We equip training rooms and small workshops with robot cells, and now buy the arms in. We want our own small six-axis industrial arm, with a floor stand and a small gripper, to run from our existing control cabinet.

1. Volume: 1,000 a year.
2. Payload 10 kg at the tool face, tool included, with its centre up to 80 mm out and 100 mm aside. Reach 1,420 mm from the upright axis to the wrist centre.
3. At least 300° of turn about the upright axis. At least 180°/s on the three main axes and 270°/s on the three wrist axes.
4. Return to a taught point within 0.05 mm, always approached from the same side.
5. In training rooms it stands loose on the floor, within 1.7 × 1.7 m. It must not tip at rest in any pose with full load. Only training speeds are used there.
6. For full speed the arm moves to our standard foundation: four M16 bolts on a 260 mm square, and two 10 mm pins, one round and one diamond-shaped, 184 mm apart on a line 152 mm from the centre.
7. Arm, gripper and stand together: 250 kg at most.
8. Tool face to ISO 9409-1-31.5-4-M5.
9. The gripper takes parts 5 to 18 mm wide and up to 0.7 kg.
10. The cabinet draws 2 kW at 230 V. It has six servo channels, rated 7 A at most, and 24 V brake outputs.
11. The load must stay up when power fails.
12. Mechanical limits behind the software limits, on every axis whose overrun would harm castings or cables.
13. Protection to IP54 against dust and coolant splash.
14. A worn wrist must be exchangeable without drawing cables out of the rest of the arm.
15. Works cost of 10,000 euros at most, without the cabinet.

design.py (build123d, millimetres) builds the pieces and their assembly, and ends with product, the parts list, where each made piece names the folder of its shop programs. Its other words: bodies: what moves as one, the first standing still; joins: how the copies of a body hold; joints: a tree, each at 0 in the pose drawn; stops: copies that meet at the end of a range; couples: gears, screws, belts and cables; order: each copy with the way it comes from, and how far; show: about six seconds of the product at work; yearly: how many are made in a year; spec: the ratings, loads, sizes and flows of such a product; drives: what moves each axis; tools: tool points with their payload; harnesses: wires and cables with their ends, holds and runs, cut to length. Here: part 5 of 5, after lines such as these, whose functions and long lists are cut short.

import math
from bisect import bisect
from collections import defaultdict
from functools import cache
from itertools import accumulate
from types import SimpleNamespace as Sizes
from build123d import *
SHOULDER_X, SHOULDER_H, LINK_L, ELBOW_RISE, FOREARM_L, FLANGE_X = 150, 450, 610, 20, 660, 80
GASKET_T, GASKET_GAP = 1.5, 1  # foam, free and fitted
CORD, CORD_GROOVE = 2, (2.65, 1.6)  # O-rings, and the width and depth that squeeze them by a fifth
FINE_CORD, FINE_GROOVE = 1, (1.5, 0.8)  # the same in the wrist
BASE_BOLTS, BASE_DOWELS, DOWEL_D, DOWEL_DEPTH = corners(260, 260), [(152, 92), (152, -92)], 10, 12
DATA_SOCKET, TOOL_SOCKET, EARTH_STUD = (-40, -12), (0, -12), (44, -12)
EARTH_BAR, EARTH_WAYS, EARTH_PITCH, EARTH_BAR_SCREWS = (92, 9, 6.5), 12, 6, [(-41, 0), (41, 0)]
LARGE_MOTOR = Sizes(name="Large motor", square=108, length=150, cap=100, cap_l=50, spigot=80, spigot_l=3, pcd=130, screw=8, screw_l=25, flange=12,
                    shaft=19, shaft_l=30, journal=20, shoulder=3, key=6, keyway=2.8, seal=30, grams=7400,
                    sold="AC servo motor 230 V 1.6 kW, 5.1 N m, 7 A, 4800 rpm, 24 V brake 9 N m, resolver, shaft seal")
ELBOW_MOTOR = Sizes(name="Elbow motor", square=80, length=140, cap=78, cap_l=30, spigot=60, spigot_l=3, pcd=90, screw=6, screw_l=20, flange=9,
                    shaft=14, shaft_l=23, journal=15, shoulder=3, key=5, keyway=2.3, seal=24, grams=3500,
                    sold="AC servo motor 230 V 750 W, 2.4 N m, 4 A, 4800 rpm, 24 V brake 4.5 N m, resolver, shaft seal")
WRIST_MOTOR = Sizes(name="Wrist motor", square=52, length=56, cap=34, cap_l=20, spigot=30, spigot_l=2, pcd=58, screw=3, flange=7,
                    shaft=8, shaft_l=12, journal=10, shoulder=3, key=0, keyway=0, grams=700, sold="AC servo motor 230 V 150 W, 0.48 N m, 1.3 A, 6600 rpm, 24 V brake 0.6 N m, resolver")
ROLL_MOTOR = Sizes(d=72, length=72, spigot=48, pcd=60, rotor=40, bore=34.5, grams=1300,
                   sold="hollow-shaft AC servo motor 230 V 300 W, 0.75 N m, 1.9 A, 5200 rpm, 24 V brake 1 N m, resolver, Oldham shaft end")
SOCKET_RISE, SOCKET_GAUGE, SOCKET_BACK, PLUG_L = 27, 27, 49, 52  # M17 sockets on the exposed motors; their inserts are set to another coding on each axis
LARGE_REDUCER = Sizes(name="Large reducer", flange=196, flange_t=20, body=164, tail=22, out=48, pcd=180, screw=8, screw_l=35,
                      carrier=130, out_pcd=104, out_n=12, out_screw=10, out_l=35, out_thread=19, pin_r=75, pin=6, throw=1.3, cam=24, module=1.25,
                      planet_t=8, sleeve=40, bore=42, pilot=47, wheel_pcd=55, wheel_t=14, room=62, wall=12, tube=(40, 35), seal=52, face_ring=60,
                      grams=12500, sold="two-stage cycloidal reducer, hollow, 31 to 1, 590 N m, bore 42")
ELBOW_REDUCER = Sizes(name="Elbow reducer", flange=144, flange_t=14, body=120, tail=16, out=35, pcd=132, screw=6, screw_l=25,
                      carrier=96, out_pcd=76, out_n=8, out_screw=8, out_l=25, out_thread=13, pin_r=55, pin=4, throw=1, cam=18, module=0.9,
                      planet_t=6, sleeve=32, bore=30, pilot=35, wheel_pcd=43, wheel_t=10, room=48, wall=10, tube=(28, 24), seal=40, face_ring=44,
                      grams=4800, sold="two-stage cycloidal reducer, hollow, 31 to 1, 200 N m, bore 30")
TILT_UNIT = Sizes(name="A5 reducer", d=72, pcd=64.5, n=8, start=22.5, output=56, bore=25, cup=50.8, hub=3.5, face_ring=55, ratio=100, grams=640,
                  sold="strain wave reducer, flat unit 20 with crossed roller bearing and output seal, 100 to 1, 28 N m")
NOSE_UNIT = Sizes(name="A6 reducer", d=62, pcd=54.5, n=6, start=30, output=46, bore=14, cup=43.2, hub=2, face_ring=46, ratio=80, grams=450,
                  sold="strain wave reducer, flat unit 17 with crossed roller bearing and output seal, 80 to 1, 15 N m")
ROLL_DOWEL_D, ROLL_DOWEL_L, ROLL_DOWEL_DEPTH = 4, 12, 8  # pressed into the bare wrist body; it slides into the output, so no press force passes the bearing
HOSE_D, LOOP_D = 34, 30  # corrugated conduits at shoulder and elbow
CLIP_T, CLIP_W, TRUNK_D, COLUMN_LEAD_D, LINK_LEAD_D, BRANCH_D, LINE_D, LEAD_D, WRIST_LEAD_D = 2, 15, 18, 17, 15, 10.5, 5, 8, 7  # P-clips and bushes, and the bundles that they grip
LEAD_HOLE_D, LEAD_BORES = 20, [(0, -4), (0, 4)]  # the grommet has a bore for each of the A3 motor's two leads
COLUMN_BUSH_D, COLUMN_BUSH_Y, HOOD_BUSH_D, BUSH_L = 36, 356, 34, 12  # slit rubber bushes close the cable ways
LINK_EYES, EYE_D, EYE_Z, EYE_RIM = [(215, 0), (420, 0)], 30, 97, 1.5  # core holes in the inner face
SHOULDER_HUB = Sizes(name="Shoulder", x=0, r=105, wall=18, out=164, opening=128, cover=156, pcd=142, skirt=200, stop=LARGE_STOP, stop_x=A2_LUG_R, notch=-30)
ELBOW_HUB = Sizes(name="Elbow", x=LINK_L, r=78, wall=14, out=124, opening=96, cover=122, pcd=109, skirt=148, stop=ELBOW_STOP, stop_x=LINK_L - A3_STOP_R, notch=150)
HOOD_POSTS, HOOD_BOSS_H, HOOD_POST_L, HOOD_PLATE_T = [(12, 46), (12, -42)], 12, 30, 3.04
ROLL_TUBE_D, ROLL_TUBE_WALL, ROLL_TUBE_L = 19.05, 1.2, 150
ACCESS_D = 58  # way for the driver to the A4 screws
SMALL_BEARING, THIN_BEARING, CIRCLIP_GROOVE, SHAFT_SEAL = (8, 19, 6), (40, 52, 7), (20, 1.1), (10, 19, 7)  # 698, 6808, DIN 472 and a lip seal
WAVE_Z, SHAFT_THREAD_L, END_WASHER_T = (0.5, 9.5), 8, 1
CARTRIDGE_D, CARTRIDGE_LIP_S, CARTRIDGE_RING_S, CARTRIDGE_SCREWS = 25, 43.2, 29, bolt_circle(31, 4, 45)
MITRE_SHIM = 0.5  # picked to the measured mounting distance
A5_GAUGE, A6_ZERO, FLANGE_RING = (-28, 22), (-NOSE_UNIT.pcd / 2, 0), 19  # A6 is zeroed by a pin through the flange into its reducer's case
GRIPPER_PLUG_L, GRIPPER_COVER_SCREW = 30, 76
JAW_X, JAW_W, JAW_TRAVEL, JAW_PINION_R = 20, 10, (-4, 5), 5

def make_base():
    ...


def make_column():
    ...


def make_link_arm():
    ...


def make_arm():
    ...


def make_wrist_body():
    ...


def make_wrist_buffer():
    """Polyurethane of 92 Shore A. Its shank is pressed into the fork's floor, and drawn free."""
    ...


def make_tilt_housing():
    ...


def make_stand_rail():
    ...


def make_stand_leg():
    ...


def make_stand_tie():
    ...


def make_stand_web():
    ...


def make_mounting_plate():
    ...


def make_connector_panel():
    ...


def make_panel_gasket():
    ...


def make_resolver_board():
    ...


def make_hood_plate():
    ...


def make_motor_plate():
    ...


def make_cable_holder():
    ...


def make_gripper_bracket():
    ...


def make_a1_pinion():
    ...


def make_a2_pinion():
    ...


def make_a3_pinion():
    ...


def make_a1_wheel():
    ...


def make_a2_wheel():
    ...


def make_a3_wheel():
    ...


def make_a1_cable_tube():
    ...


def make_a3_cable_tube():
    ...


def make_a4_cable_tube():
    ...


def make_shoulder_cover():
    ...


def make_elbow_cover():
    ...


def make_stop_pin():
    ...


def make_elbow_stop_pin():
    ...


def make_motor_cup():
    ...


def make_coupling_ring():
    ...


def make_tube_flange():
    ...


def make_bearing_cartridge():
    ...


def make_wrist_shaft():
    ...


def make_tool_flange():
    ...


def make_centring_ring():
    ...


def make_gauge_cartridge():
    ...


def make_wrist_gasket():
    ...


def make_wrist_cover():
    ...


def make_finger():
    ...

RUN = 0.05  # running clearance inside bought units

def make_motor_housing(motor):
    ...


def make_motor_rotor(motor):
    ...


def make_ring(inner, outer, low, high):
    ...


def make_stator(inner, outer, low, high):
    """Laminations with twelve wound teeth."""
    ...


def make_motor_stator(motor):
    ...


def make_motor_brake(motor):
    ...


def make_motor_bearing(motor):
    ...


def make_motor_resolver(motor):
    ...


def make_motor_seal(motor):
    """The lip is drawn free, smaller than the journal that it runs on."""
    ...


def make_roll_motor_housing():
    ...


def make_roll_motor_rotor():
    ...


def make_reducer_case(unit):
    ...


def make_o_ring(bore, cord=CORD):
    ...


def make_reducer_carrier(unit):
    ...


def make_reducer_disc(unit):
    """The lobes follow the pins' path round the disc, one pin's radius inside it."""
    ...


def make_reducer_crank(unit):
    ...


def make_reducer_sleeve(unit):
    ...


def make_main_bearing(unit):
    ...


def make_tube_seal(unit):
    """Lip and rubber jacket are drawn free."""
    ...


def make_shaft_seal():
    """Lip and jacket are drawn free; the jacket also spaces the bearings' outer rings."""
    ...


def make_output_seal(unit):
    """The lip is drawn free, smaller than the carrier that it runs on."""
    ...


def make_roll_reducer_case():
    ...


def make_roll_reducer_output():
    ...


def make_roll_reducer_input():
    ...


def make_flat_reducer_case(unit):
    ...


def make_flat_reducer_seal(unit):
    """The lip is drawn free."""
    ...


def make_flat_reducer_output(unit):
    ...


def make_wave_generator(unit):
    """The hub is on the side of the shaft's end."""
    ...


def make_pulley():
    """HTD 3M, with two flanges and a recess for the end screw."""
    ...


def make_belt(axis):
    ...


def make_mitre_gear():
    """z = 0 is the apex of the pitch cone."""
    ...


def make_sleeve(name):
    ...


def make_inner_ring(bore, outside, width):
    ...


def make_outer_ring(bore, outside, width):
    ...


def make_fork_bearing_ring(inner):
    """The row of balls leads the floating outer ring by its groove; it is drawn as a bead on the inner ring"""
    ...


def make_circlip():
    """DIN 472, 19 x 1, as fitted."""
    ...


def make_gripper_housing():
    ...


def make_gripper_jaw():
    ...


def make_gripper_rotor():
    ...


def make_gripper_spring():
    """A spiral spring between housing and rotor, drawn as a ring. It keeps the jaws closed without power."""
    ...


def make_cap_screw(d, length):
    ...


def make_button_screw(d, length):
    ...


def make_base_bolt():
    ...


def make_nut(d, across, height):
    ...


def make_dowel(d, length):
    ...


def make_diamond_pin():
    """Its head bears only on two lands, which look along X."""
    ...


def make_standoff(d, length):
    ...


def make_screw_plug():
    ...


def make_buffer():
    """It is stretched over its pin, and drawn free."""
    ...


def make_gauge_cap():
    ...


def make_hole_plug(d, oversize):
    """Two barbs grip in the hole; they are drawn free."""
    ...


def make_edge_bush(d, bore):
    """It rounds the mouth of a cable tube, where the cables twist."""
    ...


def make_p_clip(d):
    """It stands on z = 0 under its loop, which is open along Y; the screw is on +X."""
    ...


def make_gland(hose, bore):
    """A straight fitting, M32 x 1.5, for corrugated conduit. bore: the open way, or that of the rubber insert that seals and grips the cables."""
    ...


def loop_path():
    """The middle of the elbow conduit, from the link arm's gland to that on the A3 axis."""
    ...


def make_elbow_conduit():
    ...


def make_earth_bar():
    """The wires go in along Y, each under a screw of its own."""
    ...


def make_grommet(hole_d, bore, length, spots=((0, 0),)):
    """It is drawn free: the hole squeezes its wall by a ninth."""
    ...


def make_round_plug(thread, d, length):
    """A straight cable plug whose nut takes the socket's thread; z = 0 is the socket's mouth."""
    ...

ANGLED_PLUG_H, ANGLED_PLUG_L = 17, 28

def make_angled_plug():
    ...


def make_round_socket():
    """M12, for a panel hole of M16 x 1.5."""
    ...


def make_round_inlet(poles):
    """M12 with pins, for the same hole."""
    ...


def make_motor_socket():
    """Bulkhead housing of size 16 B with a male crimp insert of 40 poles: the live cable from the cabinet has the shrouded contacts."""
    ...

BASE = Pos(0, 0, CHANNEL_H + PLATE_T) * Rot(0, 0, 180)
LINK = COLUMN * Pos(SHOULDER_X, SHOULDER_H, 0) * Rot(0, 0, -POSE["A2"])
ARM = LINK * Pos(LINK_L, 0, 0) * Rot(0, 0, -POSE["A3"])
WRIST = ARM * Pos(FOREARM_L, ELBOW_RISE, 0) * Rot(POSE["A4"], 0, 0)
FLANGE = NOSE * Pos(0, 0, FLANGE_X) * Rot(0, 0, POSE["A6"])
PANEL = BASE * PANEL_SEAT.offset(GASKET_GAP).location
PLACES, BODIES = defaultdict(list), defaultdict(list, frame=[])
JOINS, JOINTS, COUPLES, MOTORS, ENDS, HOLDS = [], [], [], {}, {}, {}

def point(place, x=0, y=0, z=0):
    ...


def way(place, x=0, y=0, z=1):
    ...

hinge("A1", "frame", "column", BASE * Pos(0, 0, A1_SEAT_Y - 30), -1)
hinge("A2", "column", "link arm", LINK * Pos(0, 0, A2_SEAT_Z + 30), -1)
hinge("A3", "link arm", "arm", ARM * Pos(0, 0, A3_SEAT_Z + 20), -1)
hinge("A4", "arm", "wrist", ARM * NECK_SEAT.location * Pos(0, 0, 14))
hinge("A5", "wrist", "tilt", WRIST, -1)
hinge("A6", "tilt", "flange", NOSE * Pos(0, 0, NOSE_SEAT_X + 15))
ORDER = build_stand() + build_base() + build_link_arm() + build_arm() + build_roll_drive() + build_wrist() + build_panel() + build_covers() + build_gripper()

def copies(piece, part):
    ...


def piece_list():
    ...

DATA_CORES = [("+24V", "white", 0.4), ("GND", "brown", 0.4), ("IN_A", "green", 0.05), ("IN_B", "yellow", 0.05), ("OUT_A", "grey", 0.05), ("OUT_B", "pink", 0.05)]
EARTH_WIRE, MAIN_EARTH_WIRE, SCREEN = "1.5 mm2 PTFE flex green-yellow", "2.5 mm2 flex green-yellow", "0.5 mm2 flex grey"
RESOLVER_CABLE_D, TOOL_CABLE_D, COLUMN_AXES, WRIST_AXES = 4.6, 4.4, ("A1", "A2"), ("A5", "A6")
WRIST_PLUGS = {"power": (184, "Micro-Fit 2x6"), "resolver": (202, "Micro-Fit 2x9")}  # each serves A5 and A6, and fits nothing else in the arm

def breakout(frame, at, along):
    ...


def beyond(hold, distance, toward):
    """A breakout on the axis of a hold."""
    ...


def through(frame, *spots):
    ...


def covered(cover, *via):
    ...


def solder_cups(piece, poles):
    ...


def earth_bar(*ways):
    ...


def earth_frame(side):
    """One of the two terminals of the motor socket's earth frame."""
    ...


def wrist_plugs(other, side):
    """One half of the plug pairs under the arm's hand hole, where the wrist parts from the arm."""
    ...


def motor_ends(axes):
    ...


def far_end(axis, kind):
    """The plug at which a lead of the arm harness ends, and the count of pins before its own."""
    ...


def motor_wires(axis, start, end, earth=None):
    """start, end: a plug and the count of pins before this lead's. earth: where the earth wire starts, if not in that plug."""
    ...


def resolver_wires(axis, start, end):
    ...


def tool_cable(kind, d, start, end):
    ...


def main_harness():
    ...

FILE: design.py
def wrist_harness():
    """It lies wholly inside the castings, and crosses A4 with no jacket or cover, so that it bears the twist; a bush at each end keeps it off the tube."""
    ends = motor_ends(WRIST_AXES) | wrist_plugs("Arm harness", -1) | {name: ENDS[name] for name in ("forearm earth", "wrist earth")}
    holds = {"forearm": HOLDS["forearm"], "wrist": HOLDS["wrist"], "plug fork": beyond("forearm", 14, way(ARM, 1, 0, 0)), "wrist fork": breakout(WRIST, (-262, 0, 0), (1, 0, 0))}
    loop = through(ARM, (120, 0, 30), (100, 28, 28), (122, 56, 26), (160, 46, 16), (215, ELBOW_RISE, 0), (300, ELBOW_RISE, 0))
    runs = [*([f"{name} joint", length, "plug fork"] for name, length in zip(WRIST_PLUGS, (32, 48))), ["forearm earth", 85, "plug fork"],
            ["plug fork", 14, "forearm", 430, *loop, "wrist", 23, "wrist fork"], ["wrist fork", 55, "wrist earth"]]
    for end, side, cover in (("power", 1, "twisted"), ("resolver", -1, "braid")):
        runs += [covered(cover, "wrist fork", 155, *through(WRIST, (-222, side * 30, -8), (-190, side * 33, -14), (-158, side * 30, -21)), f"A5 {end}"),
                 covered(cover, "wrist fork", 75, f"A6 {end}")]
    wires = [["PE", "forearm earth.1", "wrist earth.1", EARTH_WIRE, 0]]
    for axis in WRIST_AXES:
        wires += motor_wires(axis, far_end(axis, "power"), (f"{axis} power", 0)) + resolver_wires(axis, far_end(axis, "resolver"), (f"{axis} resolver", 0))
    return {"name": "Wrist harness", "after": "A6 belt-1", "ends": ends, "holds": holds, "runs": runs, "wires": wires}

def panel_harnesses():
    stud = PANEL * Pos(*EARTH_STUD)
    data = {"name": "Data lead", "after": "Resolver board-1", "ends": {"socket": solder_cups("Data inlet", 8), "board": {"board": "Resolver board-1", "ref": "J1"}},
            "runs": [covered("twisted", "socket", 180, *through(PANEL, (-34, 6, -50), (0, 52, -58), (40, 64, -42)), "board")],
            "wires": [[net, f"socket.{pin}", f"board.{pin}", f"AWG24 {colour}", amps] for pin, (net, colour, amps) in enumerate(DATA_CORES, 1)]}
    earth = {"name": "Earth lead", "after": "Resolver board-1", "wires": [["PE", "socket.1", "stud.1", MAIN_EARTH_WIRE]],
             "runs": [["socket", 100, *through(PANEL, (50, -40, -38), (66, -18, -18)), "stud"]],
             "ends": {"socket": earth_frame(1), "stud": {"on": "Connector panel-1", "by": "ring M6", "at": point(stud), "out": way(stud, 1, 0, 0), "row": way(stud, z=-1)}}}
    base = {"name": "Base earth lead", "after": "Earth bar-1", "wires": [["PE", f"bar.{EARTH_WAYS}", "screw.1", MAIN_EARTH_WIRE]],
            "runs": [["screw", 120, *through(BASE, (-76, 70, 178), (-78, 52, 146)), "bar"]], "ends": {"bar": earth_bar(EARTH_WAYS), "screw": ENDS["base earth"]}}
    return [data, earth, base]


def tool_line():
    """It is tied along the elbow conduit as far as the A3 axis, hangs free from there, and is clipped to the gripper's bracket before its plug."""
    outlet, plug, path, beside = PLACES["Angled plug"][0], PLACES["Gripper plug"][0], loop_path(), Vector(0, -(LOOP_D + LINE_D) / 2 - 0.2)
    ends = {"link": {"on": "Round socket-1", "drawn": "Angled plug-1", "by": "M12 4", "at": point(outlet, ANGLED_PLUG_L, 0, ANGLED_PLUG_H), "out": way(outlet, 1, 0, 0)},
            "gripper": {"on": "Gripper housing-1", "drawn": "Gripper plug-1", "by": "M8 4", "at": point(plug, z=GRIPPER_PLUG_L), "out": way(plug)}}
    holds = {name: HOLDS[name] for name in ("line 1", "line 2", "tool")} | {
        f"tie {k}": {"tie": "Elbow conduit-1", "at": point(LINK, *(path @ t + beside)), "along": way(LINK, *(path % t))} for k, t in ((1, 0.28), (2, 0.64))}
    loop = through(ARM, (40, 36, 200), (120, 70, 150), (200, 92, 112), (266, 94, 66), (307, 82, 0), (335, 38, -63), (336, -43, -85), (351, -118, -85), (395, -168, -70),
                   (457, -194, -40), (511, -188, -10), (580, -155, 0)) + through(FLANGE, (98, 52, -50), (50, 70, 10))
    return {"name": "Tool line", "ends": ends, "holds": holds,
            "runs": [["link", 96, "line 1", 90, "line 2", 132, "tie 1", 134, *through(LINK, path @ 0.46 + beside), "tie 2", 1300, *loop, "tool",
                      215, *through(FLANGE, (30, -40, 100), (40, -32, 150)), "gripper"]],
            "cables": [tool_cable("4x0.25 grey robot cable", LINE_D, "link", "gripper")]}


def harnesses():
    return [main_harness(), wrist_harness(), *panel_harnesses(), tool_line()]


if __name__ == "__main__":
    assembly = Compound(children=[
        *copies("Stand rail", make_stand_rail()),  # Stand rail
        *copies("Stand leg", make_stand_leg()),  # Stand leg
        *copies("Stand tie", make_stand_tie()),  # Stand tie
        *copies("Stand web", make_stand_web()),  # Stand web
        *copies("Mounting plate", make_mounting_plate()),  # Mounting plate
        *copies("Connector panel", make_connector_panel()),  # Connector panel
        *copies("Hood plate", make_hood_plate()),  # Hood plate
        *copies("Base", make_base()),  # Base
        *copies("Link arm", make_link_arm()),  # Link arm
        *copies("Wrist body", make_wrist_body()),  # Wrist body
        *copies("Wrist buffer", make_wrist_buffer()),  # Wrist buffer
        *copies("Tilt housing", make_tilt_housing()),  # Tilt housing
        *copies("Shoulder cover", make_shoulder_cover()),  # Shoulder cover
        *copies("Elbow cover", make_elbow_cover()),  # Elbow cover
        *copies("Wrist cover", make_wrist_cover()),  # Wrist cover
        *copies("Panel gasket", make_panel_gasket()),  # Panel gasket
        *copies("Wrist gasket", make_wrist_gasket()),  # Wrist gasket
        *copies("Resolver board", make_resolver_board()),  # Resolver board
        *copies("A1 pinion", make_a1_pinion()),  # A1 pinion
        *copies("A1 wheel", make_a1_wheel()),  # A1 wheel
        *copies("A2 pinion", make_a2_pinion()),  # A2 pinion
        *copies("A2 wheel", make_a2_wheel()),  # A2 wheel
        *copies("A3 pinion", make_a3_pinion()),  # A3 pinion
        *copies("A3 wheel", make_a3_wheel()),  # A3 wheel
        *copies("A1 cable tube", make_a1_cable_tube()),  # A1 cable tube
        *copies("A3 cable tube", make_a3_cable_tube()),  # A3 cable tube
        *copies("Bearing cartridge", make_bearing_cartridge()),  # Bearing cartridge
        *copies("Centring ring", make_centring_ring()),  # Centring ring
        *copies("Tool flange", make_tool_flange()),  # Tool flange
        *copies("Wrist shaft", make_wrist_shaft()),  # Wrist shaft
        *copies("Stop pin", make_stop_pin()),  # Stop pin
        *copies("Elbow stop pin", make_elbow_stop_pin()),  # Elbow stop pin
        *copies("Motor cup", make_motor_cup()),  # Motor cup
        *copies("Tube flange", make_tube_flange()),  # Tube flange
        *copies("A4 cable tube", make_a4_cable_tube()),  # A4 cable tube
        *copies("Motor plate", make_motor_plate()),  # Motor plate
        *copies("Gripper bracket", make_gripper_bracket()),  # Gripper bracket
        *copies("Finger", make_finger()),  # Finger
        *copies("Cable holder", make_cable_holder()),  # Cable holder
        *copies("Coupling ring", make_coupling_ring()),  # Coupling ring
        *copies("Column", make_column()),  # Column
        *copies("Arm", make_arm()),  # Arm
        *copies("Gauge cartridge", make_gauge_cartridge()),  # Gauge cartridge
        *copies("Large motor housing", make_motor_housing(LARGE_MOTOR)),  # Large motor housing
        *copies("Large motor rotor", make_motor_rotor(LARGE_MOTOR)),  # Large motor rotor
        *copies("Large motor stator", make_motor_stator(LARGE_MOTOR)),  # Large motor stator
        *copies("Large motor brake", make_motor_brake(LARGE_MOTOR)),  # Large motor brake
        *copies("Large motor resolver", make_motor_resolver(LARGE_MOTOR)),  # Large motor resolver
        *copies("Large motor bearing", make_motor_bearing(LARGE_MOTOR)),  # Large motor bearing
        *copies("Large motor seal", make_motor_seal(LARGE_MOTOR)),  # Large motor seal
        *copies("Elbow motor housing", make_motor_housing(ELBOW_MOTOR)),  # Elbow motor housing
        *copies("Elbow motor rotor", make_motor_rotor(ELBOW_MOTOR)),  # Elbow motor rotor
        *copies("Elbow motor stator", make_motor_stator(ELBOW_MOTOR)),  # Elbow motor stator
        *copies("Elbow motor brake", make_motor_brake(ELBOW_MOTOR)),  # Elbow motor brake
        *copies("Elbow motor resolver", make_motor_resolver(ELBOW_MOTOR)),  # Elbow motor resolver
        *copies("Elbow motor bearing", make_motor_bearing(ELBOW_MOTOR)),  # Elbow motor bearing
        *copies("Elbow motor seal", make_motor_seal(ELBOW_MOTOR)),  # Elbow motor seal
        *copies("Wrist motor housing", make_motor_housing(WRIST_MOTOR)),  # Wrist motor housing
        *copies("Wrist motor rotor", make_motor_rotor(WRIST_MOTOR)),  # Wrist motor rotor
        *copies("Wrist motor stator", make_motor_stator(WRIST_MOTOR)),  # Wrist motor stator
        *copies("Wrist motor brake", make_motor_brake(WRIST_MOTOR)),  # Wrist motor brake
        *copies("Wrist motor resolver", make_motor_resolver(WRIST_MOTOR)),  # Wrist motor resolver
        *copies("Wrist motor bearing", make_motor_bearing(WRIST_MOTOR)),  # Wrist motor bearing
        *copies("A4 motor housing", make_roll_motor_housing()),  # A4 motor housing
        *copies("A4 motor rotor", make_roll_motor_rotor()),  # A4 motor rotor
        *copies("A4 motor stator", make_stator(ROLL_MOTOR.rotor + 5, ROLL_MOTOR.d - 6, 11, 40)),  # A4 motor stator
        *copies("A4 motor brake", make_ring(ROLL_MOTOR.rotor + 5, ROLL_MOTOR.d - 6, 42, 55)),  # A4 motor brake
        *copies("A4 motor resolver", make_ring(ROLL_MOTOR.rotor + 5, ROLL_MOTOR.d - 6, 56, 62)),  # A4 motor resolver
        *copies("A4 motor bearing", make_ring(ROLL_MOTOR.rotor + RUN, THIN_BEARING[1], 0, THIN_BEARING[2])),  # A4 motor bearing
        *copies("Large reducer case", make_reducer_case(LARGE_REDUCER)),  # Large reducer case
        *copies("Large reducer disc", make_reducer_disc(LARGE_REDUCER)),  # Large reducer disc
        *copies("Large reducer crank", make_reducer_crank(LARGE_REDUCER)),  # Large reducer crank
        *copies("Large reducer carrier", make_reducer_carrier(LARGE_REDUCER)),  # Large reducer carrier
        *copies("Large reducer sleeve", make_reducer_sleeve(LARGE_REDUCER)),  # Large reducer sleeve
        *copies("Large reducer bearing", make_main_bearing(LARGE_REDUCER)),  # Large reducer bearing
        *copies("Large reducer seal", make_output_seal(LARGE_REDUCER)),  # Large reducer seal
        *copies("Large reducer O-ring", make_o_ring(LARGE_REDUCER.body - 2 * CORD_GROOVE[1])),  # Large reducer O-ring
        *copies("Elbow reducer case", make_reducer_case(ELBOW_REDUCER)),  # Elbow reducer case
        *copies("Elbow reducer disc", make_reducer_disc(ELBOW_REDUCER)),  # Elbow reducer disc
        *copies("Elbow reducer crank", make_reducer_crank(ELBOW_REDUCER)),  # Elbow reducer crank
        *copies("Elbow reducer carrier", make_reducer_carrier(ELBOW_REDUCER)),  # Elbow reducer carrier
        *copies("Elbow reducer sleeve", make_reducer_sleeve(ELBOW_REDUCER)),  # Elbow reducer sleeve
        *copies("Elbow reducer bearing", make_main_bearing(ELBOW_REDUCER)),  # Elbow reducer bearing
        *copies("Elbow reducer seal", make_output_seal(ELBOW_REDUCER)),  # Elbow reducer seal
        *copies("Elbow reducer O-ring", make_o_ring(ELBOW_REDUCER.body - 2 * CORD_GROOVE[1])),  # Elbow reducer O-ring
        *copies("A4 reducer case", make_roll_reducer_case()),  # A4 reducer case
        *copies("A4 reducer output", make_roll_reducer_output()),  # A4 reducer output
        *copies("A4 reducer input", make_roll_reducer_input()),  # A4 reducer input
        *copies("A5 reducer case", make_flat_reducer_case(TILT_UNIT)),  # A5 reducer case
        *copies("A5 reducer wave generator", make_wave_generator(TILT_UNIT)),  # A5 reducer wave generator
        *copies("A5 reducer output", make_flat_reducer_output(TILT_UNIT)),  # A5 reducer output
        *copies("A5 reducer seal", make_flat_reducer_seal(TILT_UNIT)),  # A5 reducer seal
        *copies("A5 reducer O-ring", make_o_ring(TILT_UNIT.face_ring, FINE_CORD)),  # A5 reducer O-ring
        *copies("A6 reducer case", make_flat_reducer_case(NOSE_UNIT)),  # A6 reducer case
        *copies("A6 reducer wave generator", make_wave_generator(NOSE_UNIT)),  # A6 reducer wave generator
        *copies("A6 reducer output", make_flat_reducer_output(NOSE_UNIT)),  # A6 reducer output
        *copies("A6 reducer seal", make_flat_reducer_seal(NOSE_UNIT)),  # A6 reducer seal
        *copies("A6 reducer O-ring", make_o_ring(NOSE_UNIT.face_ring, FINE_CORD)),  # A6 reducer O-ring
        *copies("A5 belt", make_belt("A5")),  # A5 belt
        *copies("A6 belt", make_belt("A6")),  # A6 belt
        *copies("Pulley", make_pulley()),  # Pulley
        *copies("Mitre gear", make_mitre_gear()),  # Mitre gear
        *copies("Circlip", make_circlip()),  # Circlip
        *copies("Small bearing inner ring", make_inner_ring(*SMALL_BEARING)),  # Small bearing inner ring
        *copies("Fork bearing inner ring", make_fork_bearing_ring(inner=True)),  # Fork bearing inner ring
        *copies("Small bearing outer ring", make_outer_ring(*SMALL_BEARING)),  # Small bearing outer ring
        *copies("Fork bearing outer ring", make_fork_bearing_ring(inner=False)),  # Fork bearing outer ring
        *copies("Gripper housing", make_gripper_housing()),  # Gripper housing
        *copies("Gripper rotor", make_gripper_rotor()),  # Gripper rotor
        *copies("Gripper spring", make_gripper_spring()),  # Gripper spring
        *copies("Gripper jaw", make_gripper_jaw()),  # Gripper jaw
        *copies("P-clip 34", make_p_clip(HOSE_D)),  # P-clip 34
        *copies("Cap screw M6x10", make_cap_screw(6, 10)),  # Cap screw M6x10
        *copies("Cap screw M6x8", make_cap_screw(6, 8)),  # Cap screw M6x8
        *copies("Cap screw M6x16", make_cap_screw(6, 16)),  # Cap screw M6x16
        *copies("P-clip 18", make_p_clip(TRUNK_D)),  # P-clip 18
        *copies("Cap screw M4x20", make_cap_screw(4, 20)),  # Cap screw M4x20
        *copies("Cap screw M5x45", make_cap_screw(5, 45)),  # Cap screw M5x45
        *copies("O-ring 84x2", make_o_ring(LARGE_MOTOR.spigot + 4)),  # O-ring 84x2
        *copies("Cap screw M8x35", make_cap_screw(8, 35)),  # Cap screw M8x35
        *copies("Cap screw M8x25", make_cap_screw(8, 25)),  # Cap screw M8x25
        *copies("Cap screw M10x35", make_cap_screw(10, 35)),  # Cap screw M10x35
        *copies("Standoff M6x60", make_standoff(6, 60)),  # Standoff M6x60
        *copies("Cap screw M4x16", make_cap_screw(4, 16)),  # Cap screw M4x16
        *copies("Cap screw M5x25", make_cap_screw(5, 25)),  # Cap screw M5x25
        *copies("O-ring 64x2", make_o_ring(ELBOW_MOTOR.spigot + 4)),  # O-ring 64x2
        *copies("O-ring 60x2", make_o_ring(LARGE_REDUCER.face_ring)),  # O-ring 60x2
        *copies("O-ring 44x2", make_o_ring(ELBOW_REDUCER.face_ring)),  # O-ring 44x2
        *copies("O-ring 23x1", make_o_ring(CARTRIDGE_D - 2 * FINE_GROOVE[1], FINE_CORD)),  # O-ring 23x1
        *copies("O-ring 19x1", make_o_ring(FLANGE_RING, FINE_CORD)),  # O-ring 19x1
        *copies("Cap screw M6x25", make_cap_screw(6, 25)),  # Cap screw M6x25
        *copies("Cap screw M6x20", make_cap_screw(6, 20)),  # Cap screw M6x20
        *copies("P-clip 17", make_p_clip(COLUMN_LEAD_D)),  # P-clip 17
        *copies("P-clip 8", make_p_clip(LEAD_D)),  # P-clip 8
        *copies("P-clip 7", make_p_clip(WRIST_LEAD_D)),  # P-clip 7
        *copies("Cap screw M4x12", make_cap_screw(4, 12)),  # Cap screw M4x12
        *copies("Cap screw M3x10", make_cap_screw(3, 10)),  # Cap screw M3x10
        *copies("Cap screw M3x20", make_cap_screw(3, 20)),  # Cap screw M3x20
        *copies("Cap screw M4x25", make_cap_screw(4, 25)),  # Cap screw M4x25
        *copies("Cap screw M3x25", make_cap_screw(3, 25)),  # Cap screw M3x25
        *copies("Button screw M4x8", make_button_screw(4, 8)),  # Button screw M4x8
        *copies("Cap screw M3x12", make_cap_screw(3, 12)),  # Cap screw M3x12
        *copies("Cap screw M3x16", make_cap_screw(3, 16)),  # Cap screw M3x16
        *copies("Button screw M4x10", make_button_screw(4, 10)),  # Button screw M4x10
        *copies("Standoff M3x10", make_standoff(3, 10)),  # Standoff M3x10
        *copies("Button screw M3x8", make_button_screw(3, 8)),  # Button screw M3x8
        *copies("Button screw M5x12", make_button_screw(5, 12)),  # Button screw M5x12
        *copies("O-ring 124x2", make_o_ring(SHOULDER_HUB.opening - 2 * CORD_GROOVE[1])),  # O-ring 124x2
        *copies("Conduit gland 34", make_gland(HOSE_D, LINK_LEAD_D)),  # Conduit gland 34
        *copies("O-ring 92x2", make_o_ring(ELBOW_HUB.opening - 2 * CORD_GROOVE[1])),  # O-ring 92x2
        *copies("Conduit gland 30", make_gland(LOOP_D, BRANCH_D)),  # Conduit gland 30
        *copies("Open gland", make_gland(LOOP_D, 26)),  # Open gland
        *copies("Standoff M4x30", make_standoff(4, HOOD_POST_L)),  # Standoff M4x30
        *copies("Cap screw M3x8", make_cap_screw(3, 8)),  # Cap screw M3x8
        *copies("P-clip 5", make_p_clip(LINE_D)),  # P-clip 5
        *copies("Cap screw M5x12", make_cap_screw(5, 12)),  # Cap screw M5x12
        *copies("Base bolt", make_base_bolt()),  # Base bolt
        *copies("Base washer", make_ring(17, 30, 0, 3)),  # Base washer
        *copies("Base dowel", make_dowel(DOWEL_D, 2 * DOWEL_DEPTH)),  # Base dowel
        *copies("Diamond pin", make_diamond_pin()),  # Diamond pin
        *copies("Flange dowel", make_dowel(5, 10)),  # Flange dowel
        *copies("Wrist dowel", make_dowel(ROLL_DOWEL_D, ROLL_DOWEL_L)),  # Wrist dowel
        *copies("Earth nut", make_nut(6, 10, 5.2)),  # Earth nut
        *copies("Washer M4", make_ring(4.3, 9, 0, 0.8)),  # Washer M4
        *copies("Washer M5", make_ring(5.3, 10, 0, GASKET_GAP)),  # Washer M5
        *copies("A1 tube seal", make_tube_seal(LARGE_REDUCER)),  # A1 tube seal
        *copies("A3 tube seal", make_tube_seal(ELBOW_REDUCER)),  # A3 tube seal
        *copies("Grease plug", make_screw_plug()),  # Grease plug
        *copies("Toothed washer", make_ring(6.4, 11, 0, 0.7)),  # Toothed washer
        *copies("End washer", make_ring(4.3, 12, 0, END_WASHER_T)),  # End washer
        *copies("A5 sleeve", make_sleeve("A5 sleeve")),  # A5 sleeve
        *copies("Gear sleeve", make_sleeve("Gear sleeve")),  # Gear sleeve
        *copies("Pulley sleeve", make_sleeve("Pulley sleeve")),  # Pulley sleeve
        *copies("A6 sleeve", make_sleeve("A6 sleeve")),  # A6 sleeve
        *copies("Gear shim", make_ring(8.1, 14, 0, MITRE_SHIM)),  # Gear shim
        *copies("Shaft seal", make_shaft_seal()),  # Shaft seal
        *copies("Gauge cap", make_gauge_cap()),  # Gauge cap
        *copies("Buffer", make_buffer()),  # Buffer
        *copies("Earth bar", make_earth_bar()),  # Earth bar
        *copies("Elbow conduit", make_elbow_conduit()),  # Elbow conduit
        *copies("Core plug", make_hole_plug(EYE_D, 1)),  # Core plug
        *copies("Access plug", make_hole_plug(ACCESS_D, 0.3)),  # Access plug
        *copies("Edge bush", make_edge_bush(ROLL_TUBE_D, ROLL_TUBE_D - 2 * ROLL_TUBE_WALL)),  # Edge bush
        *copies("A1 edge bush", make_edge_bush(*LARGE_REDUCER.tube)),  # A1 edge bush
        *copies("A3 edge bush", make_edge_bush(*ELBOW_REDUCER.tube)),  # A3 edge bush
        *copies("Lead grommet", make_grommet(LEAD_HOLE_D, LEAD_D / 2, 6, LEAD_BORES)),  # Lead grommet
        *copies("Cable bush", make_grommet(ROLL_TUBE_D - 2 * ROLL_TUBE_WALL, WRIST_LEAD_D, 10)),  # Cable bush
        *copies("Column bush", make_grommet(COLUMN_BUSH_D, TRUNK_D, BUSH_L)),  # Column bush
        *copies("Hood bush", make_grommet(HOOD_BUSH_D, BRANCH_D, BUSH_L)),  # Hood bush
        *copies("Motor plug", make_round_plug(17, 21, PLUG_L)),  # Motor plug
        *copies("Gripper plug", make_round_plug(8, 11, GRIPPER_PLUG_L)),  # Gripper plug
        *copies("Angled plug", make_angled_plug()),  # Angled plug
        *copies("Round socket", make_round_socket()),  # Round socket
        *copies("Data inlet", make_round_inlet(8)),  # Data inlet
        *copies("Tool inlet", make_round_inlet(4)),  # Tool inlet
        *copies("Socket nut", make_nut(16, 19, 4)),  # Socket nut
        *copies("Motor socket", make_motor_socket()),  # Motor socket
    ])

# Rated and peak torque in N m and speed in degrees a second at each axis; N and mm a second at the jaws.
# The ranges are the controller's; the stops stand 1 to 2 degrees beyond those of A1, A2 and A3.
# A tool brings limits of its own: with this gripper turned back toward the wrist (A6 near 90 or 270 either way), A5 is kept within 100 degrees,
# and its line is not wound more than once round the wrist.
# The payload is the arm's, at its flange. The small gripper holds 2.5 kg by friction at rest, or 1 kg by its spring alone, and is meant for workpieces to 0.7 kg.
# The stand is loose on the floor, as in a training cell, and carries training speeds; for full speed the base is bolted to a foundation.
RATINGS = {"A1": (490, 1100, 220), "A2": (560, 1100, 210), "A3": (195, 400, 270), "A4": (34, 74, 381), "A5": (28, 57, 311), "A6": (15, 29, 490), "grip": (70, 140, 40)}

product = {
    "name": "Six-axis industrial arm on a channel stand",
    "yearly": 1000,
    "pieces": piece_list(),
    "bodies": dict(BODIES),
    "joins": JOINS,
    "joints": JOINTS,
    "stops": [{"joint": "grip", "at": end, "between": ["Gripper jaw-1", "Gripper housing-1"]} for end in JAW_TRAVEL],
    "couples": COUPLES,
    "drives": [{"joint": axis, "by": MOTORS[axis], "rated": rated, "peak": peak, "speed": speed, "brake": axis != "grip", **({"with": "A5"} if axis == "A6" else {})}
               for axis, (rated, peak, speed) in RATINGS.items()],
    "tools": [{"on": "Tool flange-1", "at": point(FLANGE), "payload_kg": 10}],  # the load's centre may lie 80 out and 100 aside
    "harnesses": harnesses(),
    "order": ORDER,
    "show": [{"move": {"A2": 14, "A3": -4, "A6": 8, "grip": 5}, "seconds": 1.2},
             {"move": {"grip": -4}, "seconds": 0.4},
             {"move": {"A1": 35, "A2": -8, "A3": -20, "A4": 45, "A5": -30, "A6": -30}, "seconds": 1.3},
             {"move": {"A1": 95, "A2": 32, "A3": -8, "A4": 90, "A5": -99, "A6": -90}, "seconds": 1.5},
             {"move": {"grip": 5}, "seconds": 0.4},
             {"move": {"A1": 0, "A2": 0, "A3": 0, "A4": 0, "A5": 0, "A6": 0, "grip": 0}, "seconds": 1.8}],
    # 160 kg for the arm, and an estimate of 61 kg for stand and gripper; volts and watts are what the cabinet takes.
    # IP54: covers, gear rooms and cable ways have gaskets, O-rings, lip seals or sealing bushes.
    "spec": {"grams": 221000, "volts": 230, "watts": 2000, "ip": 54, "mates": [["Tool flange-1", "PCD 31.5"], ["Base-1", "holes 260"]]},
}
